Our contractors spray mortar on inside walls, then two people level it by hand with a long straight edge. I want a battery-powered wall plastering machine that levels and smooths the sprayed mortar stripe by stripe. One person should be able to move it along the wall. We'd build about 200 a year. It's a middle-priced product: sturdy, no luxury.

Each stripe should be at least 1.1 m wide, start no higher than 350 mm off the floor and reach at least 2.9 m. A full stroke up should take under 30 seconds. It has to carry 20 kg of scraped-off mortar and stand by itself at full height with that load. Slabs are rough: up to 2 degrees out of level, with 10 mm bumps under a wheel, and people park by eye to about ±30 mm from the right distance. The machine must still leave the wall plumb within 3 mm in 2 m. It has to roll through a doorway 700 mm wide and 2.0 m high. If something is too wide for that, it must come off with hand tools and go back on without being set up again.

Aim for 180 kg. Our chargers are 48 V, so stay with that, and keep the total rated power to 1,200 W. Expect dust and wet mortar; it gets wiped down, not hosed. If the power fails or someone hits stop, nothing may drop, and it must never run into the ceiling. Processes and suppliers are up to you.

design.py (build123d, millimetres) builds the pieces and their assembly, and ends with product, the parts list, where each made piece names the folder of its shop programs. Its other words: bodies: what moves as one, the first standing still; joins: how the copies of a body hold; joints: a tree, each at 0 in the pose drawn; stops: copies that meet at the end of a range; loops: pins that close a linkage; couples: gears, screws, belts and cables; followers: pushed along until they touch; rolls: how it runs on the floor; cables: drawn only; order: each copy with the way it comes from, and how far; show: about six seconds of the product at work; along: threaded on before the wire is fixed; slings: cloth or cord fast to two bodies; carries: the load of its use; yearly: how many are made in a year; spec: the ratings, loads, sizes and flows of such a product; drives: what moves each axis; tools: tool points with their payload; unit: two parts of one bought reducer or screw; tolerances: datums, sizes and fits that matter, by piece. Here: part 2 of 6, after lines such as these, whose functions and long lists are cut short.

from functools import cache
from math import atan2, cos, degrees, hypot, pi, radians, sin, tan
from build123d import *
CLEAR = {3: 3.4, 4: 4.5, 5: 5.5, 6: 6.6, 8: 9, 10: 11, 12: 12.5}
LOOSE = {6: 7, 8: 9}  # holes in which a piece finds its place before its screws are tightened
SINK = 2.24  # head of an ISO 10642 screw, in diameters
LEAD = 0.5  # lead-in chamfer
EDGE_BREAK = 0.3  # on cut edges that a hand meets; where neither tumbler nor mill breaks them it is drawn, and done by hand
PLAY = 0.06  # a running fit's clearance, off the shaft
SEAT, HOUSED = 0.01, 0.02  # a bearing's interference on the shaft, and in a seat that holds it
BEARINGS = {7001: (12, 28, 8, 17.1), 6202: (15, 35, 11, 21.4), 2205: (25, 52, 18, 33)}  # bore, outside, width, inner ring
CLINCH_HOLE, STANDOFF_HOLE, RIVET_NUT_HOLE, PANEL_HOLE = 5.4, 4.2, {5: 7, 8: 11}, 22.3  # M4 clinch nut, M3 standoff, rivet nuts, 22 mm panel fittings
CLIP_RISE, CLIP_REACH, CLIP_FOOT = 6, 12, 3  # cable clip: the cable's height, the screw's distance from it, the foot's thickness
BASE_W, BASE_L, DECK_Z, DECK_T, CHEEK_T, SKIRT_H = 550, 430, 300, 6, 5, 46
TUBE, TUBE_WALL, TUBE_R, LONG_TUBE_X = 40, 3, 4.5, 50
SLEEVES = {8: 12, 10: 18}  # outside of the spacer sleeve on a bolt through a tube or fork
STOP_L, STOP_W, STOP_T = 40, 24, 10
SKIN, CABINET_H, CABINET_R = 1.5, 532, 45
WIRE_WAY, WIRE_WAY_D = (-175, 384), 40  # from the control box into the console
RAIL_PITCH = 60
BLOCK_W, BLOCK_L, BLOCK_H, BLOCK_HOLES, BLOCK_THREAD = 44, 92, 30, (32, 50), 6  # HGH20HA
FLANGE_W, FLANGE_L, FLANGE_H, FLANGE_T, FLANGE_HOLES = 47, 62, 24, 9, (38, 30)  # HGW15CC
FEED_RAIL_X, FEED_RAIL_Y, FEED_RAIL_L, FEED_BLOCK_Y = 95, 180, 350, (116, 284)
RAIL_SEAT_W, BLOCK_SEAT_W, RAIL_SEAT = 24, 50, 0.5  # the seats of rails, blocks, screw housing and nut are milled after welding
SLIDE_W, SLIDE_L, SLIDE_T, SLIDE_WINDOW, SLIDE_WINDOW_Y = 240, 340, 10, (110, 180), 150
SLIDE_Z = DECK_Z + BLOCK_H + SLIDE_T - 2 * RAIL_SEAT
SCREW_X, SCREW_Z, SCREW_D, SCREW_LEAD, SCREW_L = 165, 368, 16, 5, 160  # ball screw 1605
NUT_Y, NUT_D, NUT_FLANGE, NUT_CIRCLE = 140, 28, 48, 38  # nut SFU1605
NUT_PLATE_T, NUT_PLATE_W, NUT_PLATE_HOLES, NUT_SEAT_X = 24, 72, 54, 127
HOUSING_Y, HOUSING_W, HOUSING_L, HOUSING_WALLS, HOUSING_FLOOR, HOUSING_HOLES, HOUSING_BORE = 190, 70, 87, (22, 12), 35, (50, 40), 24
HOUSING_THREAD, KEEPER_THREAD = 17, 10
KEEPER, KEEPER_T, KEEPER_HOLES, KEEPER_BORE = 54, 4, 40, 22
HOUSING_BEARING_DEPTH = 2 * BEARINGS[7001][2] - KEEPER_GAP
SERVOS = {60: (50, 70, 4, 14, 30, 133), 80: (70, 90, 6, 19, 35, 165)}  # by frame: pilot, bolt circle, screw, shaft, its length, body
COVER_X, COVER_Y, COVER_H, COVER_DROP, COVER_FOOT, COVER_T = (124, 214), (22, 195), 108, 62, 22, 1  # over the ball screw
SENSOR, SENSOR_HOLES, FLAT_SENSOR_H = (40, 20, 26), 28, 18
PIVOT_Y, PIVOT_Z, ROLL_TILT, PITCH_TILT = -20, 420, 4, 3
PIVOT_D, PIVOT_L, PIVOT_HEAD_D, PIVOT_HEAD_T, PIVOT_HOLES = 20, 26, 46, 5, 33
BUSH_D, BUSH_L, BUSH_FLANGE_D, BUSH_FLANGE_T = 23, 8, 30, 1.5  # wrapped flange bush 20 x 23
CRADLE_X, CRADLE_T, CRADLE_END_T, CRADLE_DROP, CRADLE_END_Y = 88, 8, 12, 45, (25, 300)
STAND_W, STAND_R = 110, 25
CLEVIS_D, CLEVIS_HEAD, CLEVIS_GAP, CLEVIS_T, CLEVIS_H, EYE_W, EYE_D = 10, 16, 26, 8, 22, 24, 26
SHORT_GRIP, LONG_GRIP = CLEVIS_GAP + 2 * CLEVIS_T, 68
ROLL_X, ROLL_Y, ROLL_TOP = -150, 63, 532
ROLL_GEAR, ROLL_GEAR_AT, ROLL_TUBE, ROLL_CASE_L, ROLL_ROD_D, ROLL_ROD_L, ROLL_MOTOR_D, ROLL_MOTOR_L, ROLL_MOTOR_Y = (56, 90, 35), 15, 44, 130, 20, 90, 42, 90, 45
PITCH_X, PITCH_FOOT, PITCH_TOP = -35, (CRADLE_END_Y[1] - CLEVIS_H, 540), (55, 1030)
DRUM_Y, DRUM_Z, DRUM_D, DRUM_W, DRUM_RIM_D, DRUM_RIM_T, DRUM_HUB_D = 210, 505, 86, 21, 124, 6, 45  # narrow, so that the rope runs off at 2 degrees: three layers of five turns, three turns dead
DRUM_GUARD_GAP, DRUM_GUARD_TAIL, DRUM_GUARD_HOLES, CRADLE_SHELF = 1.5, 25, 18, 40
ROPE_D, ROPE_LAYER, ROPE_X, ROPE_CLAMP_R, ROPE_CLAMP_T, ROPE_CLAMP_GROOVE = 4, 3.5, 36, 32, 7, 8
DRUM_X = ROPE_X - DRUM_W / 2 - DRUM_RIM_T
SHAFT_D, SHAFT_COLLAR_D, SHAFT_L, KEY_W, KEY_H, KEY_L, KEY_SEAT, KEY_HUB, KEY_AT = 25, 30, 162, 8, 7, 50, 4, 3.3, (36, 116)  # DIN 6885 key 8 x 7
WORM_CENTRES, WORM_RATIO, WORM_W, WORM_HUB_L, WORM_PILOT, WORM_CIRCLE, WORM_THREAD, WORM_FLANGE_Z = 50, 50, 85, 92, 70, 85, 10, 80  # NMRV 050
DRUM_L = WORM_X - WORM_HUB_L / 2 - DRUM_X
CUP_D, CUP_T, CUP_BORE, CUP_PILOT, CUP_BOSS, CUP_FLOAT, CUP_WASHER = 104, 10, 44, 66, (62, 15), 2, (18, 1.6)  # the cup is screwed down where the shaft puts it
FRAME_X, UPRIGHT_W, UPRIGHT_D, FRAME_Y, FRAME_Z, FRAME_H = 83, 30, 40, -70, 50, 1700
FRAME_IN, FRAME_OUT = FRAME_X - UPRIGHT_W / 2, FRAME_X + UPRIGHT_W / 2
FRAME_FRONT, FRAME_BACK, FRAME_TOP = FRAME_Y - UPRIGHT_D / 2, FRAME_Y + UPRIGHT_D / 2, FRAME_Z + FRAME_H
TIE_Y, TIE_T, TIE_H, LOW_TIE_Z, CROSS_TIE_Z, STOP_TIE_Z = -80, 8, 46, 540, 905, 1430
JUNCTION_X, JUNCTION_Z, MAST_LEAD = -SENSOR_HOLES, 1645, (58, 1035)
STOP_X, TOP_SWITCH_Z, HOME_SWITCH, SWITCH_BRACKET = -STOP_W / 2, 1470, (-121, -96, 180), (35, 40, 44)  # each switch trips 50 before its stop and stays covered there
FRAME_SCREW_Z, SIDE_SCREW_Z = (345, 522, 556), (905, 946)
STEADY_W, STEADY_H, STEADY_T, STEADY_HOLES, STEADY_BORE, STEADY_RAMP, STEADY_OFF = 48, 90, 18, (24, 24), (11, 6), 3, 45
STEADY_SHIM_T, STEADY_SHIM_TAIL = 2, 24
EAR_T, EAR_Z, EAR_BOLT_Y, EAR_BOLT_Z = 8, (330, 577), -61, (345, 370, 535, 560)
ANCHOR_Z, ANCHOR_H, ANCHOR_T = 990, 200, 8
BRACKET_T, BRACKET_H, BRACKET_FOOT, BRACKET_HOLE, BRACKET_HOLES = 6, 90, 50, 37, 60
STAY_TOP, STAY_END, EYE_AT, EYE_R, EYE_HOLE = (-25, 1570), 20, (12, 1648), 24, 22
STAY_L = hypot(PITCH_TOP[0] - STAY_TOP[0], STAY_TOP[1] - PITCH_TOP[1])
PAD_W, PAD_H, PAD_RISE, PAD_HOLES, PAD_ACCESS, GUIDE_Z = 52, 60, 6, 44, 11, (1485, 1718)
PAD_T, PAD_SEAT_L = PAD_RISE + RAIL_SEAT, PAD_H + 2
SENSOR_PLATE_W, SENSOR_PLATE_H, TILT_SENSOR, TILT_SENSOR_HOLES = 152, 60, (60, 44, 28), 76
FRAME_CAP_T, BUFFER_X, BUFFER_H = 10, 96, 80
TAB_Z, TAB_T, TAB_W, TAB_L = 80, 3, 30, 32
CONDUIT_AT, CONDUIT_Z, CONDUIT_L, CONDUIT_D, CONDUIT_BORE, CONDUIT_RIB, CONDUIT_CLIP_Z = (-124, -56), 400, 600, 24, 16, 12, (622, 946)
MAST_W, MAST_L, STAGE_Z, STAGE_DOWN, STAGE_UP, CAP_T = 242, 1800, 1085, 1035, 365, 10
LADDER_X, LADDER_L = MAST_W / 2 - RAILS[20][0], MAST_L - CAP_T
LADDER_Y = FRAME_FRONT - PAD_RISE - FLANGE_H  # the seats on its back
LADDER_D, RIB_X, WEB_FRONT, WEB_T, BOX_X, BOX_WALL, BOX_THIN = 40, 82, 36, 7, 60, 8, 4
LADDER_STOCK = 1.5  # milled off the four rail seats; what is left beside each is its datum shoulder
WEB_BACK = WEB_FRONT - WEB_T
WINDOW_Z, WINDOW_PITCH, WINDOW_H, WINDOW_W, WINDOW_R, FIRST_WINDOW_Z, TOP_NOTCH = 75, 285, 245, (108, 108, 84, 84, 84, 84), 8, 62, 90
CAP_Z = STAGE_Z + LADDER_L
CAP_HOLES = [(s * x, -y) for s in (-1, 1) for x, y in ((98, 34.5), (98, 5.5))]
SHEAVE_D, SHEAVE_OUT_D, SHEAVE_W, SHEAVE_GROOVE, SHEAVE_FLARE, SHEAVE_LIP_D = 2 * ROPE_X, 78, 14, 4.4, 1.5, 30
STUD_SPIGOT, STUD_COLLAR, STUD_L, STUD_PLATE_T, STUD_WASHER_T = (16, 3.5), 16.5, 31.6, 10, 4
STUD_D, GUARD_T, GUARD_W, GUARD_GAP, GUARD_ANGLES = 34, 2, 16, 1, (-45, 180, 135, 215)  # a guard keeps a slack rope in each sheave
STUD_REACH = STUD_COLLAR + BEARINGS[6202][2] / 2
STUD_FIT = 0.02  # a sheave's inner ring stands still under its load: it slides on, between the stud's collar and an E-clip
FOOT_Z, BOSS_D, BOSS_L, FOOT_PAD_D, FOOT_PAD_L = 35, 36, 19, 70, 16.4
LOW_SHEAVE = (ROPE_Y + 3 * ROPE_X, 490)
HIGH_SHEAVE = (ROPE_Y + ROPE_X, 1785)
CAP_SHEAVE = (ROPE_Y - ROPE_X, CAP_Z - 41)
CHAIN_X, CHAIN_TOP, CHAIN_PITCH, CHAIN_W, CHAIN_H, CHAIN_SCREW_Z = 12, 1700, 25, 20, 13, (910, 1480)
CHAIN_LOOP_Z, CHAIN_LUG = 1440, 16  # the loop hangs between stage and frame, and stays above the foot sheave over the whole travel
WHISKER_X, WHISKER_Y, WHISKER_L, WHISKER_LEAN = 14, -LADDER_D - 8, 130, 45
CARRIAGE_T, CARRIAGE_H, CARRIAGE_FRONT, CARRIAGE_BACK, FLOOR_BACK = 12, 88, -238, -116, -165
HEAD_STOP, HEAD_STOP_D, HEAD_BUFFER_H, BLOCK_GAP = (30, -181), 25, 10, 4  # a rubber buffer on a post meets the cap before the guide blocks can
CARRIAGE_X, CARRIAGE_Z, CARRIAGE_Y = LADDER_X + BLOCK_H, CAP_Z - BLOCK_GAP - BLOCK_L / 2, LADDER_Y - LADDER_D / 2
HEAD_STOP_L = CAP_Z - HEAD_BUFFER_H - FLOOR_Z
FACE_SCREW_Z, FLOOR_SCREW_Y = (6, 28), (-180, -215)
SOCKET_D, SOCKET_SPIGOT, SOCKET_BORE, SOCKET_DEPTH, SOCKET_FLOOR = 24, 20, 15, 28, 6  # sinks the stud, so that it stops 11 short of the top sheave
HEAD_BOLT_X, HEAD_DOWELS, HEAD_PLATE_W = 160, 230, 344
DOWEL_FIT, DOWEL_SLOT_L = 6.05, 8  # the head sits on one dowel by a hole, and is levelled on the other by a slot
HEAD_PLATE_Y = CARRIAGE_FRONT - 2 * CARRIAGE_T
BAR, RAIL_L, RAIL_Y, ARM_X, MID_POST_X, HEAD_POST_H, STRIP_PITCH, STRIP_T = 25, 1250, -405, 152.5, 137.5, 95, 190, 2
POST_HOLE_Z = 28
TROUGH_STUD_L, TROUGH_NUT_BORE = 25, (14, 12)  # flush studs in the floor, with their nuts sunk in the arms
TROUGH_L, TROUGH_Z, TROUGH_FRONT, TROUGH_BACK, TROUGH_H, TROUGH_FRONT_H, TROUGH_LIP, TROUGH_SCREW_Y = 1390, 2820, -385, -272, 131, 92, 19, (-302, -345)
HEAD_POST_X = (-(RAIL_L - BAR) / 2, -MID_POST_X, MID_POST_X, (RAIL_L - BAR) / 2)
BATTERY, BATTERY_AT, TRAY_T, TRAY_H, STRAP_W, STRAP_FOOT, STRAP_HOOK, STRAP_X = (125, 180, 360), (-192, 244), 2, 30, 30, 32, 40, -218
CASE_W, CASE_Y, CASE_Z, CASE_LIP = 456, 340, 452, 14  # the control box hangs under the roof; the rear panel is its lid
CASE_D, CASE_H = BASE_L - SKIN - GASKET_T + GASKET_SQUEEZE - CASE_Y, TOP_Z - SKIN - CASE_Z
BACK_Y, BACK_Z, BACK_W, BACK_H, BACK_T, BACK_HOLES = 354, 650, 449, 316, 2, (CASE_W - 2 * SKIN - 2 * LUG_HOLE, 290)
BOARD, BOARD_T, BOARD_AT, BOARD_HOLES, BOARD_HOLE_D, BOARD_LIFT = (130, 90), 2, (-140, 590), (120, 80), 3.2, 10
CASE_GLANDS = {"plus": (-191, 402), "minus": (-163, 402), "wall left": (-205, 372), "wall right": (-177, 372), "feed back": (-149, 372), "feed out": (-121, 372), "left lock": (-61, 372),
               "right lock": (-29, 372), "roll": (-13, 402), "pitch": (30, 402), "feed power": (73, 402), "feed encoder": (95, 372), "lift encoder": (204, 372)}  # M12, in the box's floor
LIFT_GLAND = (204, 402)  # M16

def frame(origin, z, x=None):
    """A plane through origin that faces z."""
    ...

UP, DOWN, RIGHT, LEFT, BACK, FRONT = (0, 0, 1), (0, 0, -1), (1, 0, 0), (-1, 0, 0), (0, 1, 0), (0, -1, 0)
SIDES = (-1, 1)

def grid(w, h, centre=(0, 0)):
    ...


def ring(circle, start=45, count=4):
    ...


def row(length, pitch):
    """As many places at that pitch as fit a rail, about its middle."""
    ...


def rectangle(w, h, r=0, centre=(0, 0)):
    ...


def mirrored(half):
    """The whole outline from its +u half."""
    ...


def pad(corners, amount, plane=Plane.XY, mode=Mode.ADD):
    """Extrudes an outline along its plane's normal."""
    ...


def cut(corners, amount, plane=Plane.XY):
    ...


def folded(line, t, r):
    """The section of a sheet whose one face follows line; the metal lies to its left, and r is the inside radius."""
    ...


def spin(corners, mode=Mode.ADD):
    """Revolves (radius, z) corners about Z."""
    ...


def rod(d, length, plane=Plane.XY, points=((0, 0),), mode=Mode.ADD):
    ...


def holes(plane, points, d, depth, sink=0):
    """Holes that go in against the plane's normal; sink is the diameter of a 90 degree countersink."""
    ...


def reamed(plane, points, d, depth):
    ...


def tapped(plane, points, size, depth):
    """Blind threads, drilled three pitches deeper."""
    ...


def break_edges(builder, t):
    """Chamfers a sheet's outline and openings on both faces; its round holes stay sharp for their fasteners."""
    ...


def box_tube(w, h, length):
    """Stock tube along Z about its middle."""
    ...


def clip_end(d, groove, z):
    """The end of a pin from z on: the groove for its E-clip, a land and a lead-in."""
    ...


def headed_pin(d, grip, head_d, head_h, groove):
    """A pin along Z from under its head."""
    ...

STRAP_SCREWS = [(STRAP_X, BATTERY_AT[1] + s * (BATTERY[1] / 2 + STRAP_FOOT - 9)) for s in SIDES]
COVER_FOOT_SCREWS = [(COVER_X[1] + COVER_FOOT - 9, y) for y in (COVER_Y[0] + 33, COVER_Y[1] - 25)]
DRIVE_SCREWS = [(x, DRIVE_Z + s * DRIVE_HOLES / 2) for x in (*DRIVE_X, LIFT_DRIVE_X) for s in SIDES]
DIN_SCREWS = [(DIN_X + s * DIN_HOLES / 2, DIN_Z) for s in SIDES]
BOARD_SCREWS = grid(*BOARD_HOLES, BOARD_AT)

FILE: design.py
@cache
def make_battery_tray():
    half, length = BATTERY[0] / 2 + 2 * TRAY_T + 1, BATTERY[1] + 2 * STRAP_FOOT
    with BuildPart() as part:
        pad(folded([(-half, TRAY_H), (-half, 0), (half, 0), (half, TRAY_H)], TRAY_T, TRAY_T), BATTERY[1], Plane.XZ.offset(-BATTERY[1] / 2))
        pad(rectangle(STRAP_W, length, 4, (STRAP_X - BATTERY_AT[0], 0)), TRAY_T)
        holes(Plane.XY.offset(TRAY_T), [(x - BATTERY_AT[0], y - BATTERY_AT[1]) for x, y in STRAP_SCREWS], CLEAR[6], TRAY_T)
    return part.part


@cache
def make_battery_strap():
    """One of two that hook over the battery's ends; its origin is under the battery's middle."""
    half, t = BATTERY[1] / 2 + TRAY_T, TRAY_T
    toe, top = BATTERY[1] / 2 + STRAP_FOOT, BATTERY[2] + t
    with BuildPart() as part:
        pad(folded([(toe, t), (half, t), (half, top), (half - STRAP_HOOK, top)], t, t), STRAP_W, Plane.YZ.offset(-STRAP_W / 2))
        holes(Plane.XY.offset(t), [(0, STRAP_SCREWS[1][1] - BATTERY_AT[1])], CLEAR[6], t)
    return part.part


@cache
def make_control_box():
    """Floor, front wall, top and a lip for the gasket; its origin is the middle of the lower front edge."""
    inner = CASE_W - 2 * SKIN
    with BuildPart() as part:
        pad(folded([(CASE_D, CASE_H - CASE_LIP), (CASE_D, CASE_H), (0, CASE_H), (0, 0), (CASE_D, 0)], SKIN, SKIN), inner, Plane.YZ.offset(-inner / 2))
        holes(Plane.XY.offset(CASE_H), [(WIRE_WAY[0], WIRE_WAY[1] - CASE_Y)], WIRE_WAY_D, SKIN)
        for size, points in ((12, CASE_GLANDS.values()), (16, [LIFT_GLAND])):
            holes(Plane.XY.offset(SKIN), [(x, y - CASE_Y) for x, y in points], size + 0.3, SKIN)
    return part.part


@cache
def make_box_side():
    with BuildPart() as part:
        pad([(0, 0, 2 * SKIN), (CASE_D, 0), (CASE_D, CASE_H, 2 * SKIN), (0, CASE_H, 2 * SKIN)], SKIN, Plane.YZ.offset(-SKIN / 2))
    return part.part


@cache
def make_back_plate():
    """Its origin is the middle of the mounting face, which looks toward +y."""
    face = Plane.XZ.offset(BACK_T)
    with BuildPart() as part:
        pad(rectangle(BACK_W, BACK_H, 4), BACK_T, Plane.XZ)
        holes(face, grid(*BACK_HOLES), CLEAR[5], BACK_T)
        holes(face, [(x, z - BACK_Z) for x, z in DRIVE_SCREWS + DIN_SCREWS], CLINCH_HOLE, BACK_T)
        holes(face, [(x, z - BACK_Z) for x, z in BOARD_SCREWS], STANDOFF_HOLE, BACK_T)
    return part.part


@cache
def make_main_board():
    with BuildPart() as part:
        pad(rectangle(*BOARD, 3), BOARD_T)
        holes(Plane.XY.offset(BOARD_T), grid(*BOARD_HOLES), BOARD_HOLE_D, BOARD_T)
    return part.part


# ================================================================ feed
FEED_BLOCKS = [(s * FEED_RAIL_X, y) for s in SIDES for y in FEED_BLOCK_Y]
SLIDE_SCREWS = [hole for centre in FEED_BLOCKS for hole in grid(*BLOCK_HOLES, centre)]
NUT_PLATE_SCREWS = [(SCREW_X + s * NUT_PLATE_HOLES / 2, NUT_Y - NUT_PLATE_T / 2) for s in SIDES]
SLIDE_FIXTURE, SLIDE_WING = grid(80, 240, (0, 160)), SCREW_X + NUT_PLATE_W / 2 + 4


@cache
def make_slide_plate(milled=True):
    half, wing, under = SLIDE_W / 2, ROLL_X - 28, Plane.XY.offset(-SLIDE_T)
    with BuildPart() as part:
        pad([(-half, 0, 8), (half, 0, 8), (half, NUT_Y - 90, 10), (SLIDE_WING, NUT_Y - 35, 10), (SLIDE_WING, NUT_Y + 8, 8), (half, NUT_Y + 8, 8), (half, SLIDE_L, 8), (-half, SLIDE_L, 8),
             (-half, ROLL_Y + 31, 6), (wing, ROLL_Y + 31, 8), (wing, ROLL_Y - 35, 8)], SLIDE_T, under)
        cut(rectangle(*SLIDE_WINDOW, 20, (0, SLIDE_WINDOW_Y)), SLIDE_T, under)
        holes(Plane.XY, SLIDE_SCREWS + SLIDE_FIXTURE, CLEAR[5], SLIDE_T)
        holes(Plane.XY, NUT_PLATE_SCREWS, 8, SLIDE_T)
        if milled:
            for s in SIDES:
                cut(rectangle(BLOCK_SEAT_W, SLIDE_L, 0, (s * FEED_RAIL_X, SLIDE_L / 2)), RAIL_SEAT, under)
            cut([(NUT_SEAT_X, 0), (SLIDE_WING, 0), (SLIDE_WING, SLIDE_L), (NUT_SEAT_X, SLIDE_L)], RAIL_SEAT, Plane.XY.offset(-RAIL_SEAT))
    return part.part


@cache
def make_roll_stand():
    height = PIVOT_Z - SLIDE_Z
    with BuildPart() as part:
        pad(mirrored([(STAND_W / 2, -height), (STAND_W / 2, 12 - height, 10), (STAND_R - 2, STAND_R, STAND_R - 2)]), CRADLE_END_T, Plane.XY.offset(-CRADLE_END_T))
        reamed(Plane.XY, [(0, 0)], PIVOT_D, CRADLE_END_T)
        holes(Plane.XY, ring(PIVOT_HOLES, 0, 2), 5, CRADLE_END_T)
    return part.part


@cache
def make_nut_plate():
    """Its origin is on the screw's axis, in the face that takes the nut's flange; the foot lies toward -y."""
    foot, top = SLIDE_Z - RAIL_SEAT - SCREW_Z, NUT_FLANGE / 2
    with BuildPart() as part:
        pad(mirrored([(NUT_PLATE_W / 2, foot), (NUT_PLATE_W / 2, top)]), NUT_PLATE_T)
        face = frame((0, 0, 0), DOWN)
        reamed(face, [(0, 0)], NUT_D + 0.5, NUT_PLATE_T)
        holes(face, ring(NUT_CIRCLE), CLEAR[5], NUT_PLATE_T)
        holes(frame((0, top, NUT_PLATE_T / 2), BACK), ring(NUT_PLATE_HOLES, 0, 2), LOOSE[8], top - foot)
    return part.part


@cache
def make_screw_cover():
    """A hood whose foot stands on the deck; the slide's wing runs under its inner wall and its front flap."""
    (inner, outer), (front, back), t, low = COVER_X, COVER_Y, COVER_T, COVER_H - COVER_DROP
    relief = 2 * t + 1
    with BuildPart() as part:
        pad(folded([(outer + COVER_FOOT, t), (outer, t), (outer, COVER_H), (inner, COVER_H), (inner, low)], t, t), back - front - relief, Plane.XZ.offset(-back))
        pad(folded([(back, COVER_H), (front, COVER_H), (front, low)], t, t), outer - inner - 2 * relief, Plane.YZ.offset(inner + relief))
        holes(Plane.XY.offset(t), COVER_FOOT_SCREWS, CLEAR[4], t)
    return part.part


@cache
def make_clevis_lug():
    with BuildPart() as part:
        pad(mirrored([(20, -CLEVIS_H), (EYE_D / 2, EYE_D / 2 + 1, EYE_D / 2)]), CLEVIS_T, Plane.XY.offset(-CLEVIS_T / 2))
        reamed(Plane.XY.offset(CLEVIS_T / 2), [(0, 0)], CLEVIS_D, CLEVIS_T)
    return part.part


@cache
def make_screw_housing():
    """Its origin is on the screw's axis, in the bearing face; the motor sits at +y."""
    outside = BEARINGS[7001][1]
    pilot, circle, screw = SERVOS[60][:3]
    foot, top = DECK_Z - RAIL_SEAT - SCREW_Z, HOUSING_W / 2
    near, far = HOUSING_WALLS[0], HOUSING_L - HOUSING_WALLS[1]
    with BuildPart() as part:
        pad([(0, foot), (HOUSING_L, foot), (HOUSING_L, top), (far, top), (far, foot + HOUSING_FLOOR), (near, foot + HOUSING_FLOOR), (near, top), (0, top)], HOUSING_W, Plane.YZ.offset(-HOUSING_W / 2))
        holes(Plane.XZ, [(0, 0)], HOUSING_BORE, near)
        reamed(Plane.XZ, [(0, 0)], outside, HOUSING_BEARING_DEPTH)
        tapped(Plane.XZ, grid(KEEPER_HOLES, KEEPER_HOLES), 4, KEEPER_THREAD)
        motor = frame((0, HOUSING_L, 0), BACK)
        reamed(motor, [(0, 0)], pilot, HOUSING_WALLS[1])  # 60 mm servo flange
        holes(motor, ring(circle), screw, HOUSING_WALLS[1])
        tapped(frame((0, HOUSING_L / 2, foot), DOWN), grid(*HOUSING_HOLES), 8, HOUSING_THREAD)
    return part.part


@cache
def make_bearing_keeper():
    with BuildPart() as part:
        pad(rectangle(KEEPER, KEEPER, 6), KEEPER_T)
        holes(Plane.XY.offset(KEEPER_T), [(0, 0)], KEEPER_BORE, KEEPER_T)
        holes(Plane.XY.offset(KEEPER_T), grid(KEEPER_HOLES, KEEPER_HOLES), CLEAR[4], KEEPER_T)
    return part.part


# ================================================================ cradle and winch
DRUM_GUARD_SCREWS = [(ROPE_X + s * DRUM_GUARD_HOLES / 2, CRADLE_END_Y[1] + CRADLE_END_T / 2) for s in SIDES]


@cache
def make_cradle_side():
    """In (y, z) from the pitch axis, about its middle plane."""
    drum, back, nose = (DRUM_Y - PIVOT_Y, DRUM_Z - PIVOT_Z), CRADLE_END_Y[1] + CRADLE_END_T - PIVOT_Y, 22
    boss, shoulder = CUP_D / 2 + 5, ROLL_TOP - PIVOT_Z + 16
    with BuildPart() as part:
        pad([(-nose, -nose, 20), (35, -CRADLE_DROP, 20), (back, -CRADLE_DROP), (back, 60, 10), (drum[0] + boss - 12, drum[1] + boss, 45), (drum[0] - boss, drum[1] + boss, 45),
             (drum[0] - boss - 40, shoulder, 30), (38, shoulder, 10), (25, 45, 30), (-nose, nose, 20)], CRADLE_T, Plane.YZ.offset(-CRADLE_T / 2))
        cut(rectangle(215, 44, 20, (187, -2)), CRADLE_T, Plane.YZ.offset(-CRADLE_T / 2))
        face = Plane.YZ.offset(CRADLE_T / 2)
        reamed(face, [(0, 0)], BUSH_D, CRADLE_T)
        face = face.shift_origin((CRADLE_T / 2, *drum))
        holes(face, [(0, 0)], WORM_PILOT + 0.3, CRADLE_T)  # side face of an NMRV 050
        holes(face, ring(WORM_CIRCLE), CLEAR[8], CRADLE_T)
        holes(face, ring(WORM_CIRCLE, 0), 6, CRADLE_T)
    return part.part


@cache
def make_cradle_front():
    with BuildPart() as part:
        pad(rectangle(2 * CRADLE_X, CRADLE_DROP + 21, 0, (0, (31 - CRADLE_DROP) / 2)), CRADLE_END_T, Plane.XZ.offset(-CRADLE_END_T))
        reamed(Plane.XZ, [(0, 0)], BUSH_D, CRADLE_END_T)
    return part.part


@cache
def make_cradle_back():
    top, low = PITCH_FOOT[1] - PIVOT_Z + 25, 5 - CRADLE_DROP
    with BuildPart() as part:
        pad([(-CRADLE_X, low), (CRADLE_X, low), (CRADLE_X, CRADLE_SHELF), (DRUM_X - 8, CRADLE_SHELF, 8), (PITCH_X + 32, top, 8), (PITCH_X - 32, top, 8), (-CRADLE_X, 55)], CRADLE_END_T, Plane.XZ.offset(-CRADLE_END_T))
        tapped(Plane.XY.offset(CRADLE_SHELF), [(x, y - CRADLE_END_Y[1]) for x, y in DRUM_GUARD_SCREWS], 5, 10)
        reamed(frame((0, CRADLE_END_T, 0), BACK), [(0, 0)], BUSH_D, CRADLE_END_T)
    return part.part


@cache
def make_roll_arm():
    root = -ROLL_X - CRADLE_X - CRADLE_T
    with BuildPart() as part:
        pad([(-16, 16, 15), (-16, 2 - ROLL_GEAR_AT, 12), (ROLL_GEAR[0] / 2 + 6, 2 - ROLL_GEAR_AT, 6), (root, -60), (root, 16)], CLEVIS_T, Plane.XZ.offset(-CLEVIS_T / 2))
        reamed(Plane.XZ.offset(CLEVIS_T / 2), [(0, 0)], CLEVIS_D, CLEVIS_T)
    return part.part


@cache
def make_pivot_pin():
    r = (PIVOT_D - PLAY) / 2
    with BuildPart() as part:
        spin([(0, PIVOT_HEAD_T), (PIVOT_HEAD_D / 2 - LEAD, PIVOT_HEAD_T), (PIVOT_HEAD_D / 2, PIVOT_HEAD_T - LEAD), (PIVOT_HEAD_D / 2, 0), (r, 0), (r, 1 - PIVOT_L), (r - 1, -PIVOT_L), (0, -PIVOT_L)])
        holes(Plane.XY.offset(PIVOT_HEAD_T), ring(PIVOT_HOLES, 0, 2), CLEAR[5], PIVOT_HEAD_T)
    return part.part


@cache
def make_short_pin():
    with BuildPart() as part:
        headed_pin(CLEVIS_D, SHORT_GRIP, CLEVIS_HEAD, 4, 8)
    return part.part


@cache
def make_long_pin():
    with BuildPart() as part:
        headed_pin(CLEVIS_D, LONG_GRIP, CLEVIS_HEAD, 4, 8)
    return part.part


def keyed_bore(length, plane=Plane.XY):
    """The 25 mm bore and its keyway toward the plane's x."""
    rod(SHAFT_D, length, plane, mode=Mode.SUBTRACT)
    cut(rectangle(SHAFT_D / 2 + KEY_HUB, KEY_W, 0, ((SHAFT_D / 2 + KEY_HUB) / 2, 0)), length, plane)


@cache
def make_rope_drum():
    rim, barrel, hub, far, bore = DRUM_RIM_D / 2, DRUM_D / 2, DRUM_HUB_D / 2, DRUM_RIM_T + DRUM_W, SHAFT_D / 2
    with BuildPart() as part:
        spin([(bore, LEAD), (bore + LEAD, 0), (rim - 1, 0), (rim, 1), (rim, DRUM_RIM_T), (barrel, DRUM_RIM_T), (barrel, far), (rim, far), (rim, far + DRUM_RIM_T - 1), (rim - 1, far + DRUM_RIM_T),
              (hub, far + DRUM_RIM_T), (hub, DRUM_L - 1), (hub - 1, DRUM_L), (bore + LEAD, DRUM_L), (bore, DRUM_L - LEAD)])
        keyed_bore(DRUM_L)
        face = frame((0, 0, 0), DOWN)
        holes(face, [(0, barrel + 3.5)], 5.5, DRUM_RIM_T)  # the rope's end comes out here
        tapped(face, [(-ROPE_CLAMP_R, 0)], 8, 14)
    return part.part


@cache
def make_drum_shaft():
    """Its origin is the shoulder that the drum bears on."""
    collar, seat, r = DRUM_X + CRADLE_X, BEARINGS[2205][2], (SHAFT_D - 0.02) / 2
    end, journal = -collar - seat, (SHAFT_D + SEAT) / 2
    with BuildPart() as part:
        spin([(0, end), (journal - 1, end), (journal, end + 1), (journal, -collar), (SHAFT_COLLAR_D / 2, -collar), (SHAFT_COLLAR_D / 2, 0), (r, 0), (r, SHAFT_L - 1), (r - 1, SHAFT_L), (0, SHAFT_L)])
        for z in KEY_AT:
            cut(rectangle(KEY_W, KEY_L, KEY_W / 2, (0, z)), KEY_H, Plane.YZ.offset(SHAFT_D / 2 - KEY_SEAT))
        tapped(Plane.XY.offset(SHAFT_L), [(0, 0)], 8, 18)
    return part.part


@cache
def make_bearing_cup():
    """Its origin is in the face of its flange; the spigot points to -z. The bearing is free to slide in it."""
    _, outside, width, _ = BEARINGS[2205]
    pilot, floor, boss, top = CUP_PILOT / 2, width - CRADLE_T + CUP_FLOAT, CUP_BOSS[0] / 2, CUP_BOSS[1]
    with BuildPart() as part:
        spin([(CUP_BORE / 2, top), (boss - 1, top), (boss, top - 1), (boss, CUP_T), (CUP_D / 2 - 1, CUP_T), (CUP_D / 2, CUP_T - 1), (CUP_D / 2, 0), (pilot, 0), (pilot, 1 - CRADLE_T), (pilot - 1, -CRADLE_T),
              (outside / 2 + LEAD, -CRADLE_T), (outside / 2, LEAD - CRADLE_T), (outside / 2, floor), (CUP_BORE / 2, floor)])
        holes(Plane.XY.offset(CUP_T), ring(WORM_CIRCLE, 0), CLEAR[8], CUP_T)
    return part.part


@cache
def make_drum_guard():
    """Lies closer to the drum's rims than the rope is thick; in (y, z) from the drum's axis."""
    r, t, w = DRUM_RIM_D / 2 + DRUM_GUARD_GAP, GUARD_T, DRUM_W + 2 * DRUM_RIM_T
    foot, toe, side = PIVOT_Z + CRADLE_SHELF - DRUM_Z, CRADLE_END_Y[1] + CRADLE_END_T + 1 - DRUM_Y, Plane.YZ.offset(-w / 2)
    with BuildPart() as part:
        rod(2 * (r + t), w, side)
        rod(2 * r, w, side, mode=Mode.SUBTRACT)
        cut(rectangle(3 * r, 2 * r, 0, (0, -r)), w, side)
        pad(folded([(r, 0), (r, foot), (toe, foot)], t, t), w, side)
        pad(rectangle(t, DRUM_GUARD_TAIL, 0, (-r - t / 2, -DRUM_GUARD_TAIL / 2)), w, side)
        holes(Plane.XY.offset(foot + t), [(x - ROPE_X, y - DRUM_Y) for x, y in DRUM_GUARD_SCREWS], CLEAR[5], t)
    return part.part


# ================================================================ mast frame
def upright(way, milled):
    """About its middle; its outer wall lies toward way along x."""
    middle = FRAME_Z + FRAME_H / 2
    box_tube(UPRIGHT_W, UPRIGHT_D, FRAME_H)
    chamfer(edges().group_by(Axis.Z)[0], EDGE_BREAK)  # the open foot
    side, front = frame((way * UPRIGHT_W / 2, 0, 0), (way, 0, 0)), Plane.XZ.offset(UPRIGHT_D / 2)
    bolts = [(EAR_BOLT_Y - FRAME_Y, way * (z - middle)) for z in EAR_BOLT_Z]
    holes(side, bolts, CLEAR[8], UPRIGHT_W)
    holes(side, bolts, SLEEVES[8] + 0.2, TUBE_WALL)
    holes(side, [(y - FRAME_Y, way * (z - middle)) for y, z in RIVET_NUTS[way]], RIVET_NUT_HOLE[5], TUBE_WALL)
    holes(front, [(0, z - middle) for z in FRAME_SCREW_Z], RIVET_NUT_HOLE[8], TUBE_WALL)
    if way > 0:
        holes(side, [(0, z - middle) for z in SIDE_SCREW_Z], RIVET_NUT_HOLE[8], TUBE_WALL)
    pads = [(0, z - middle) for z in PAD_SCREW_Z]  # the guide pads' screws are put in and tightened through the back wall
    holes(front, pads, LOOSE[6], TUBE_WALL)
    holes(front.offset(TUBE_WALL - UPRIGHT_D), pads, PAD_ACCESS, TUBE_WALL)
    for z in GUIDE_Z * milled:
        cut(rectangle(UPRIGHT_W, PAD_SEAT_L, 0, (0, z - middle)), RAIL_SEAT, front.offset(-RAIL_SEAT))


TAB_SCREWS = [(FRAME_Y + 4, TAB_Z + s * 7) for s in SIDES]
CLIP_SCREWS = [(FRAME_Y - 10, z) for z in CONDUIT_CLIP_Z]
SWITCH_BRACKET_SCREWS = [(FRAME_Y + 4, HOME_SWITCH[2] + s * 10) for s in SIDES]
RIVET_NUTS = {-1: TAB_SCREWS + CLIP_SCREWS + SWITCH_BRACKET_SCREWS, 1: TAB_SCREWS}  # (y, z) in each upright's outer wall
PAD_SCREW_Z = [z + s * PAD_HOLES / 2 for z in GUIDE_Z for s in SIDES]
STEADY_SCREWS = [(s * STEADY_HOLES[0] / 2, k * STEADY_HOLES[1]) for s in SIDES for k in (-1, 0, 1)]
STOP_Z = STAGE_Z + FOOT_Z + FOOT_PAD_D / 2 + STAGE_UP


@cache
def make_left_upright(milled=True):
    with BuildPart() as part:
        upright(-1, milled)
    return part.part


@cache
def make_right_upright(milled=True):
    with BuildPart() as part:
        upright(1, milled)
    return part.part


@cache
def make_cross_tie():
    with BuildPart() as part:
        pad(rectangle(2 * FRAME_IN, TIE_H), TIE_T, Plane.XY.offset(-TIE_T))
    return part.part


@cache
def make_sensor_tie():
    """Drilled for a junction box and the cable chain's fixed end."""
    with BuildPart() as part:
        pad(rectangle(2 * FRAME_IN, TIE_H), TIE_T, Plane.XY.offset(-TIE_T))
        holes(Plane.XY, [(CHAIN_X + CHAIN_LUG, 0), *((JUNCTION_X + s * SENSOR_HOLES / 2, 0) for s in SIDES)], 4, TIE_T)
    return part.part


@cache
def make_stop_tie():
    """A tie with a tongue for the stage's upper stop and its switch."""
    with BuildPart() as part:
        pad(mirrored([(FRAME_IN, -20), (FRAME_IN, 20), (STOP_W + 2, 20, 8), (STOP_W + 2, STOP_Z - STOP_TIE_Z, 2)]), TIE_T, Plane.XY.offset(-TIE_T))
        holes(Plane.XY, [(STOP_X, TOP_SWITCH_Z - STOP_TIE_Z + s * SENSOR_HOLES / 2) for s in SIDES], 4, TIE_T)
    return part.part


@cache
def make_switch_bracket():
    """Holds the home switch behind the carriage's left guide block; its foot lies on x = 0."""
    reach, foot, h = SWITCH_BRACKET
    with BuildPart() as part:
        pad(folded([(-reach, 0), (0, 0), (0, foot)], TAB_T, TAB_T), h, Plane.XY.offset(-h / 2))
        holes(Plane.YZ, [(y - HOME_SWITCH[1], z - HOME_SWITCH[2]) for y, z in SWITCH_BRACKET_SCREWS], CLEAR[5], TAB_T)
        holes(Plane.XZ, [(HOME_SWITCH[0] + FRAME_OUT, s * SENSOR_HOLES / 2) for s in SIDES], 4, TAB_T)
    return part.part


@cache
def make_block_tie():
    """A tie with a tongue for a steady block."""
    with BuildPart() as part:
        pad(mirrored([(FRAME_IN, -20), (FRAME_IN, 20), (STEADY_W / 2, 20, 8), (STEADY_W / 2, STEADY_OFF + STEADY_H / 2, 3)]), TIE_T, Plane.XY.offset(-TIE_T))
        holes(Plane.XY, [(x, y + STEADY_OFF) for x, y in STEADY_SCREWS], 5, TIE_T)
    return part.part


@cache
def make_steady_block():
    """Backs the stage's foot pad; ramps at both ends lead the pad on."""
    with BuildPart() as part:
        pad(mirrored([(STEADY_H / 2, 0), (STEADY_H / 2, STEADY_T - STEADY_RAMP), (STEADY_H / 2 - STEADY_RAMP, STEADY_T)]), STEADY_W, Plane.YZ.offset(-STEADY_W / 2))
        holes(Plane.XY.offset(STEADY_T), STEADY_SCREWS, CLEAR[5], STEADY_T)
        holes(Plane.XY.offset(STEADY_T), STEADY_SCREWS, *STEADY_BORE)
    return part.part


@cache
def make_steady_shim():
    """Lies under a steady block, and reaches on over its tie."""
    with BuildPart() as part:
        pad(rectangle(STEADY_W, STEADY_H + STEADY_SHIM_TAIL, 2, (0, -STEADY_SHIM_TAIL / 2)), STEADY_SHIM_T)
        holes(Plane.XY.offset(STEADY_SHIM_T), STEADY_SCREWS, CLEAR[5], STEADY_SHIM_T)
    return part.part


@cache
def make_pivot_ear():
    """In (y, z) from the pitch axis, about its middle plane."""
    front, back, low, high = FRAME_FRONT + 6 - PIVOT_Y, FRAME_BACK + 5 - PIVOT_Y, EAR_Z[0] - PIVOT_Z, EAR_Z[1] - PIVOT_Z
    with BuildPart() as part:
        pad([(front, low, 5), (back, low, 8), (28, -28, 25), (28, 28, 25), (back, high, 8), (front, high, 5)], EAR_T, Plane.YZ.offset(-EAR_T / 2))
        face = Plane.YZ.offset(EAR_T / 2)
        reamed(face, [(0, 0)], PIVOT_D, EAR_T)
        holes(face, ring(PIVOT_HOLES, 90, 2), 5, EAR_T)
        holes(face, [(EAR_BOLT_Y - PIVOT_Y, z - PIVOT_Z) for z in EAR_BOLT_Z], CLEAR[8], EAR_T)
    return part.part


BRACKET_SCREWS = grid(CLEVIS_GAP + 2 * BRACKET_HOLE, BRACKET_HOLES, (PITCH_X, PITCH_TOP[1]))


@cache
def make_anchor_plate():
    with BuildPart() as part:
        pad(rectangle(2 * FRAME_OUT, ANCHOR_H, 4), ANCHOR_T, Plane.XZ.offset(-ANCHOR_T))
        holes(Plane.XZ, [(x, z - ANCHOR_Z) for x, z in BRACKET_SCREWS], 8, ANCHOR_T)
        holes(Plane.XZ, [(MAST_LEAD[0] - CLIP_REACH, MAST_LEAD[1] - ANCHOR_Z)], 4, ANCHOR_T)
    return part.part


@cache
def make_clevis_bracket():
    """An angle whose foot lies on y = 0 toward +x, and whose leg carries the pin."""
    reach, t = PITCH_TOP[0] - FRAME_BACK - ANCHOR_T, BRACKET_T
    with BuildPart() as part:
        pad(folded([(0, reach + 22), (0, 0), (BRACKET_FOOT, 0)], t, 8), BRACKET_H, Plane.XY.offset(-BRACKET_H / 2))
        pad([(0, -BRACKET_H / 2), (40, -BRACKET_H / 2, 20), (reach + 20, -20, 20), (reach + 20, 20, 20), (40, BRACKET_H / 2, 20), (0, BRACKET_H / 2)], BRACKET_FOOT, Plane.YZ, Mode.INTERSECT)
        reamed(frame((0, reach, 0), LEFT), [(0, 0)], CLEVIS_D, t)
        holes(Plane.XZ, [(BRACKET_HOLE, s * BRACKET_HOLES / 2) for s in SIDES], CLEAR[8], t)
    return part.part


@cache
def make_stay():
    with BuildPart() as part:
        box_tube(UPRIGHT_W, UPRIGHT_D, STAY_L + 2 * STAY_END)
        holes(Plane.YZ.offset(UPRIGHT_W / 2), [(0, s * STAY_L / 2) for s in SIDES], CLEVIS_D + 0.2, UPRIGHT_W)
        holes(frame((-UPRIGHT_W / 2, 0, STAY_L / 2), LEFT), [(0, 0)], SLEEVES[10] + 0.2, TUBE_WALL)
    return part.part


@cache
def make_lifting_eye():
    """Also holds the stay; in (y, z) from the stay's bolt."""
    root, (y, z) = FRAME_BACK - STAY_TOP[0], (EYE_AT[0] - STAY_TOP[0], EYE_AT[1] - STAY_TOP[1])
    with BuildPart() as part:
        pad([(root, -35), (20, -18, 15), (12, z - EYE_R, 10), (y + EYE_R, z - EYE_R, EYE_R), (y + EYE_R, z + EYE_R, EYE_R), (10, z + EYE_R, 10), (root, z + EYE_R + 14)], EAR_T, Plane.YZ)
        holes(Plane.YZ.offset(EAR_T), [(0, 0)], CLEVIS_D + 0.2, EAR_T)
        holes(Plane.YZ.offset(EAR_T), [(y, z)], EYE_HOLE, EAR_T)
    return part.part


@cache
def make_guide_pad(stock=0):
    """Carries a stage block, and is screwed to its seat once the block runs on its rail. The stock is milled off both faces."""
    t = PAD_T + 2 * stock
    with BuildPart() as part:
        pad(rectangle(PAD_W, PAD_H, 3), t, Plane.XY.offset(stock - t))
        holes(Plane.XY.offset(stock), grid(*FLANGE_HOLES), 4, t)
        holes(Plane.XY.offset(stock), ring(PAD_HOLES, 90, 2), 6, t)
    return part.part


@cache
def make_sensor_plate():
    with BuildPart() as part:
        pad(rectangle(SENSOR_PLATE_W, SENSOR_PLATE_H, 4), TIE_T, Plane.XY.offset(-TIE_T))
        holes(Plane.XY, ring(TILT_SENSOR_HOLES, 0, 2), 4, TIE_T)
    return part.part


@cache
def make_upright_cap():
    """Its origin is under the buffer; it reaches in toward -x."""
    reach = BUFFER_X - FRAME_IN
    with BuildPart() as part:
        pad(rectangle(reach + 14, UPRIGHT_D, TUBE_R, (7 - reach / 2, 0)), FRAME_CAP_T)
        holes(Plane.XY.offset(FRAME_CAP_T), [(0, 0)], 8, FRAME_CAP_T)
    return part.part


def stud_plate(corners):
    """A plate in (y, z) about a sheave's axis; the stud sits on its face x = 0 and points to -x."""
    pad(corners, STUD_PLATE_T, Plane.YZ)
    reamed(frame((0, 0, 0), LEFT), [(0, 0)], STUD_SPIGOT[0], STUD_PLATE_T)

@cache
def make_low_sheave_plate():
    front = FRAME_FRONT + 8 - LOW_SHEAVE[0]
    with BuildPart() as part:
        stud_plate([(front, -45, 3), (front + 24, -45, 10), (20, -18, 18), (20, 20, 18), (front, 20, 3)])
    return part.part


@cache
def make_high_sheave_plate():
    """Its shank is welded to the upright's side, and its head across the upright's cap."""
    front, back = FRAME_FRONT + 6 - HIGH_SHEAVE[0], FRAME_BACK - 6 - HIGH_SHEAVE[0]
    with BuildPart() as part:
        stud_plate([(front, -105, 3), (back, -105, 3), (back, 19, 18), (-19, 19, 18), (-19, -25, 12), (front, -35, 8)])  # the head clears the guide pad
    return part.part


@cache
def make_cap_sheave_plate():
    top = CAP_Z - CAP_SHEAVE[1]
    with BuildPart() as part:
        stud_plate(mirrored([(19, -19, 18), (22, top)]))
    return part.part


@cache
def make_foot_tab():
    """Takes a strap when the mast travels; its foot lies on x = 0."""
    with BuildPart() as part:
        pad(folded([(0, 30), (0, 0), (TAB_L, 0)], TAB_T, TAB_T), TAB_W, Plane.XY.offset(-TAB_W / 2))
        holes(Plane.YZ.offset(TAB_T), [(y - FRAME_FRONT - 4, z - TAB_Z) for y, z in TAB_SCREWS], CLEAR[5], TAB_T)
        holes(Plane.XZ, [(TAB_L - 11, 0)], 9, TAB_T)
    return part.part


# ================================================================ stage and sheaves
LADDER_SECTION = mirrored([(BOX_X, -WEB_BACK, 2), (BOX_X, LADDER_STOCK, 1), (LADDER_X + LADDER_STOCK, LADDER_STOCK, 1), (LADDER_X + LADDER_STOCK, -LADDER_D, 1), (RIB_X, -LADDER_D, 1), (RIB_X, -WEB_FRONT, 1)])
STAGE_DATUM, HEAD_DATUM = FRAME_X - 15 / 2, -(LADDER_D + 20) / 2  # the shoulders: x of the 15 mm rails' inner edge, y of the 20 mm rails' front edge
LADDER_VOIDS = [rectangle(LADDER_X - BOX_WALL - BOX_X - BOX_THIN, WEB_FRONT - BOX_THIN - BOX_WALL, 4, (s * (LADDER_X - BOX_WALL + BOX_X + BOX_THIN) / 2, -(WEB_FRONT - BOX_THIN + BOX_WALL) / 2)) for s in SIDES]
WINDOWS = [(w, FIRST_WINDOW_Z if k == 0 else WINDOW_Z + k * WINDOW_PITCH, WINDOW_Z + k * WINDOW_PITCH + WINDOW_H) for k, w in enumerate(WINDOW_W)]  # width, from, to
WINDOWS.append((WINDOW_W[0], LADDER_L - TOP_NOTCH, LADDER_L + 2 * WINDOW_R))  # room for the top sheave
MAST_RAIL_Z = [LADDER_L / 2 + z for z in row(LADDER_L, RAIL_PITCH)]
CHAIN_SCREWS = [(CHAIN_X - CHAIN_LUG, z) for z in CHAIN_SCREW_Z]
LEAD_HOLE = (WHISKER_X, -WEB_BACK + CHAIN_H / 2 + 4)  # for the ceiling switch's lead
WHISKER_SCREWS = [(WHISKER_X, WHISKER_Y + s * SENSOR_HOLES / 2) for s in SIDES]


@cache
def make_ladder():
    """An extrusion along Z; its origin is the middle of its back at the foot."""
    web = Plane.XZ.offset(WEB_BACK)
    with BuildPart() as part:
        pad(LADDER_SECTION, LADDER_L)
        for void in LADDER_VOIDS:
            cut(void, LADDER_L)
        for s in SIDES:
            outside = s * (LADDER_X + LADDER_STOCK)
            cut([(s * STAGE_DATUM, 0), (s * LADDER_X, 0), (s * LADDER_X, HEAD_DATUM), (outside, HEAD_DATUM), (outside, LADDER_STOCK), (s * STAGE_DATUM, LADDER_STOCK)], LADDER_L)
        chamfer(edges().group_by(Axis.Z)[0], EDGE_BREAK)  # the sawn foot
        for w, low, high in WINDOWS:
            cut(rectangle(w, high - low, WINDOW_R, (0, (low + high) / 2)), WEB_T, web)
        holes(web.offset(WEB_T), [(0, FOOT_Z)], STUD_SPIGOT[0], WEB_T)
        holes(web.offset(WEB_T), CHAIN_SCREWS, 4, WEB_T)
        holes(Plane.XZ.offset(BOX_WALL), [(s * FRAME_X, z) for s in SIDES for z in MAST_RAIL_Z], 4, BOX_WALL)
        for x in (BOX_WALL - LADDER_X, LADDER_X):
            holes(Plane.YZ.offset(x), [(-LADDER_D / 2, z) for z in MAST_RAIL_Z], 5, BOX_WALL)
        tapped(Plane.XY.offset(LADDER_L), CAP_HOLES, 5, 12)
    return part.part


@cache
def make_stage_cap():
    """Stops the carriage, carries the top sheave, and reaches back with two horns that land on the buffers."""
    horn = FRAME_Y - LADDER_Y + 12
    with BuildPart() as part:
        pad(mirrored([(BUFFER_X - 13, 0, 8), (BUFFER_X - 9, horn, 6), (BUFFER_X + 9, horn, 6), (BUFFER_X + 13, 2, 8), (CARRIAGE_X - 3, 2, 5), (CARRIAGE_X - 3, -LADDER_D - 2, 5), (50, -LADDER_D - 34, 15)]), CAP_T)
        top = Plane.XY.offset(CAP_T)
        holes(top, CAP_HOLES, CLEAR[5], CAP_T)
        holes(top, WHISKER_SCREWS, 4, CAP_T)
        holes(top, [LEAD_HOLE], 11, CAP_T)
    return part.part


@cache
def make_sheave():
    """About its middle plane; the bearing goes in from +z against a lip."""
    outside, width = BEARINGS[6202][1] - HOUSED, BEARINGS[6202][2]
    r, half, root, flank = SHEAVE_OUT_D / 2, SHEAVE_W / 2, (SHEAVE_D - ROPE_D) / 2, SHEAVE_GROOVE / 2
    with BuildPart() as part:
        spin([(SHEAVE_LIP_D / 2, -half), (r - 1, -half), (r, 1 - half), (r, -flank - SHEAVE_FLARE), (r - SHEAVE_FLARE, -flank), (root, -flank, flank), (root, flank, flank), (r - SHEAVE_FLARE, flank), (r, flank + SHEAVE_FLARE), (r, half - 1), (r - 1, half),
              (outside / 2 + LEAD, half), (outside / 2, half - LEAD), (outside / 2, -width / 2), (SHEAVE_LIP_D / 2, -width / 2)])
    return part.part


@cache
def make_sheave_stud():
    """Its origin is in the plate's face; its collar clamps the rope guard there."""
    r, (spigot, depth) = (BEARINGS[6202][0] - STUD_FIT) / 2, STUD_SPIGOT
    spigot = (spigot - PLAY) / 2
    with BuildPart() as part:
        spin([(4, -depth), (spigot - LEAD, -depth), (spigot, LEAD - depth), (spigot, GUARD_T), (STUD_D / 2, GUARD_T), (STUD_D / 2, STUD_COLLAR - 7), (10, STUD_COLLAR - 3), (10, STUD_COLLAR), (r, STUD_COLLAR),
              *clip_end(2 * r, 12, STUD_L - 4), (4, STUD_L)])
    return part.part


@cache
def make_rope_guard():
    """Lies under the stud's collar and reaches over the sheave's rim toward +x."""
    out = SHEAVE_OUT_D / 2 + GUARD_GAP + GUARD_T
    with BuildPart() as part:
        pad(folded([(0, 0), (out, 0), (out, STUD_REACH + SHEAVE_W / 2)], GUARD_T, GUARD_T), GUARD_W, Plane.XZ.offset(-GUARD_W / 2))
        rod(STUD_D, GUARD_T)
        holes(Plane.XY.offset(GUARD_T), [(0, 0)], STUD_SPIGOT[0] + 0.2, GUARD_T)
    return part.part


def counterbored_disc(d, length, edge):
    spin([(CLEAR[8] / 2, 0), (d / 2 - LEAD, 0), (d / 2, LEAD), (d / 2, length - edge), (d / 2 - edge, length), (7.5, length), (7.5, length - 8.5), (CLEAR[8] / 2, length - 8.5)])


@cache
def make_foot_boss():
    """Clamps the foot sheave's stud and is the carriage's lower stop."""
    with BuildPart() as part:
        counterbored_disc(BOSS_D, BOSS_L, 2)
    return part.part


@cache
def make_foot_pad():
    """Runs over the steady blocks and is the stage's upper stop."""
    with BuildPart() as part:
        counterbored_disc(FOOT_PAD_D, FOOT_PAD_L, 3)
    return part.part


# ================================================================ carriage and head
CARRIAGE_SCREW_X = CARRIAGE_X + CARRIAGE_T / 2
FLOOR_SCREWS = [(s * CARRIAGE_SCREW_X, y) for s in SIDES for y in FLOOR_SCREW_Y]
FACE_SCREWS = [(s * CARRIAGE_SCREW_X, z) for s in SIDES for z in FACE_SCREW_Z]
HEAD_BOLTS = [(s * HEAD_BOLT_X, z) for s in SIDES for z in FACE_SCREW_Z]
DOWEL_HOLE, DOWEL_SLOT = (-HEAD_DOWELS / 2, 0), rectangle(DOWEL_SLOT_L, DOWEL_FIT, DOWEL_FIT / 2, (HEAD_DOWELS / 2, 0))
ROPE_END = (-ROPE_X, CAP_SHEAVE[0] - ROPE_X)
STRIP_SCREW_X = row(RAIL_L, STRIP_PITCH)
TROUGH_SCREWS = [(s * ARM_X, y) for s in SIDES for y in TROUGH_SCREW_Y]
ARM_L, ARM_Z = HEAD_PLATE_Y - RAIL_Y, TROUGH_Z - BAR / 2


@cache
def make_carriage_side():
    """In (y, z) from the middle of its guide block, about its middle plane."""
    front, back, half = CARRIAGE_FRONT - CARRIAGE_Y, CARRIAGE_BACK - CARRIAGE_Y, CARRIAGE_H / 2
    with BuildPart() as part:
        pad([(front, -half), (back, -half, 6), (back, half, 6), (front, half)], CARRIAGE_T, Plane.YZ.offset(-CARRIAGE_T / 2))
        holes(Plane.YZ.offset(CARRIAGE_T / 2), grid(*BLOCK_HOLES), CLEAR[5], CARRIAGE_T)
        tapped(Plane.XZ.offset(-front), [(0, z) for z in FACE_SCREW_Z], 6, 15)
        tapped(frame((0, 0, -half), DOWN), [(0, CARRIAGE_Y - y) for y in FLOOR_SCREW_Y], 6, 15)
    return part.part


@cache
def make_carriage_floor():
    """Its origin is the middle of its upper front edge."""
    depth = FLOOR_BACK - CARRIAGE_FRONT
    with BuildPart() as part:
        pad(mirrored([(CARRIAGE_X + CARRIAGE_T + 4, 0), (CARRIAGE_X + CARRIAGE_T + 4, depth, 6)]), CARRIAGE_T, Plane.XY.offset(-CARRIAGE_T))
        holes(Plane.XY, [(x, y - CARRIAGE_FRONT) for x, y in (*FLOOR_SCREWS, HEAD_STOP)], LOOSE[6], CARRIAGE_T)
        reamed(frame((ROPE_END[0], ROPE_END[1] - CARRIAGE_FRONT, -CARRIAGE_T), DOWN), [(0, 0)], SOCKET_SPIGOT, CARRIAGE_T)
    return part.part


@cache
def make_terminal_cup():
    """Its origin is level with the carriage's floor."""
    r, spigot, bore, end = SOCKET_D / 2, (SOCKET_SPIGOT + 0.06) / 2, SOCKET_BORE / 2, -SOCKET_DEPTH - SOCKET_FLOOR
    with BuildPart() as part:
        spin([(bore + LEAD, 0), (spigot - LEAD, 0), (spigot, -LEAD), (spigot, -CARRIAGE_T), (r, -CARRIAGE_T), (r, end + 1), (r - 1, end), (CLEAR[8] / 2, end), (CLEAR[8] / 2, -SOCKET_DEPTH),
              (bore, -SOCKET_DEPTH), (bore, -LEAD)])
    return part.part


@cache
def make_stop_post():
    with BuildPart() as part:
        rod(HEAD_STOP_D, HEAD_STOP_L)
        for plane in (Plane.XY.offset(HEAD_STOP_L), frame((0, 0, 0), DOWN)):
            tapped(plane, [(0, 0)], 6, 20)
    return part.part


@cache
def make_carriage_face(broken=True):
    """The head is bolted on from behind, through its two ears."""
    half, top, ear = CARRIAGE_X + CARRIAGE_T + 4, CARRIAGE_H / 2, FACE_SCREW_Z[0] - 14
    with BuildPart() as part:
        pad(mirrored([(half, -top - CARRIAGE_T, 3), (half, ear, 3), (HEAD_PLATE_W / 2, ear, 6), (HEAD_PLATE_W / 2, top, 6)]), CARRIAGE_T, Plane.XZ)
        face = Plane.XZ.offset(CARRIAGE_T)
        holes(face, FACE_SCREWS, LOOSE[6], CARRIAGE_T)
        holes(face, HEAD_BOLTS, CLEAR[8], CARRIAGE_T)
        reamed(face, ring(HEAD_DOWELS, 0, 2), 5.98, CARRIAGE_T)
        if broken:
            break_edges(part, CARRIAGE_T)
    return part.part


@cache
def make_head_plate(milled=True):
    with BuildPart() as part:
        pad(rectangle(HEAD_PLATE_W, CARRIAGE_H, 6), CARRIAGE_T, Plane.XZ)
        holes(Plane.XZ.offset(CARRIAGE_T), HEAD_BOLTS, 8, CARRIAGE_T)
        holes(Plane.XZ.offset(CARRIAGE_T), FACE_SCREWS, CLEAR[12], CARRIAGE_T)  # room for their heads
        back = frame((0, 0, 0), BACK)
        holes(back, [(s * ARM_X, CARRIAGE_Z - ARM_Z) for s in SIDES], CLEAR[8], CARRIAGE_T, 8 * SINK)
        if milled:
            cut(DOWEL_SLOT, CARRIAGE_T, Plane.XZ)
            chamfer(part.edges(Select.LAST).group_by(Axis.Y)[-1], LEAD)
            reamed(back, [DOWEL_HOLE], DOWEL_FIT, CARRIAGE_T)
    return part.part


@cache
def make_head_arm():
    with BuildPart() as part:
        Box(BAR, ARM_L, BAR)
        for way in (FRONT, BACK):
            tapped(frame((0, 0, 0), way).offset(ARM_L / 2), [(0, 0)], 8, 20)
        studs = [(0, y - RAIL_Y - ARM_L / 2) for y in TROUGH_SCREW_Y]
        holes(Plane.XY.offset(BAR / 2), studs, CLEAR[5], BAR)
        holes(Plane.XY.offset(TROUGH_NUT_BORE[1] - BAR / 2), studs, *TROUGH_NUT_BORE)
    return part.part


def head_rail():
    """A bar along X whose +z side takes the strip or the blade."""
    Box(RAIL_L, BAR, BAR)
    holes(Plane.XY.offset(BAR / 2), [(x, 0) for x in HEAD_POST_X], CLEAR[6], BAR, 6 * SINK)
    tapped(Plane.XY.offset(BAR / 2), [(x, 0) for x in STRIP_SCREW_X], 5, 11)


@cache
def make_top_rail():
    with BuildPart() as part:
        head_rail()
    return part.part


@cache
def make_lower_rail():
    with BuildPart() as part:
        head_rail()
        holes(frame((0, BAR / 2, 0), BACK), [(s * ARM_X, 0) for s in SIDES], CLEAR[8], BAR, 8 * SINK)
    return part.part


@cache
def make_head_post():
    with BuildPart() as part:
        Box(BAR, BAR, HEAD_POST_H)
        for way in (UP, DOWN):
            tapped(frame((0, 0, 0), way).offset(HEAD_POST_H / 2), [(0, 0)], 6, 17)
        holes(Plane.XZ.offset(BAR / 2), [(0, s * (HEAD_POST_H / 2 - POST_HOLE_Z)) for s in SIDES], 5, BAR)
    return part.part


@cache
def make_back_bar():
    """Ties the middle posts and backs the trough's front wall."""
    depth = TROUGH_FRONT - RAIL_Y
    with BuildPart() as part:
        Box(2 * MID_POST_X + BAR, depth, BAR)
        holes(frame((0, depth / 2, 0), BACK), [(s * MID_POST_X, 0) for s in SIDES], CLEAR[5], depth, 5 * SINK)
    return part.part


@cache
def make_wear_strip(broken=True):
    with BuildPart() as part:
        pad(rectangle(RAIL_L, BAR, 2), STRIP_T)
        holes(Plane.XY.offset(STRIP_T), [(x, 0) for x in STRIP_SCREW_X], CLEAR[5], STRIP_T)
        if broken:
            break_edges(part, STRIP_T)
    return part.part
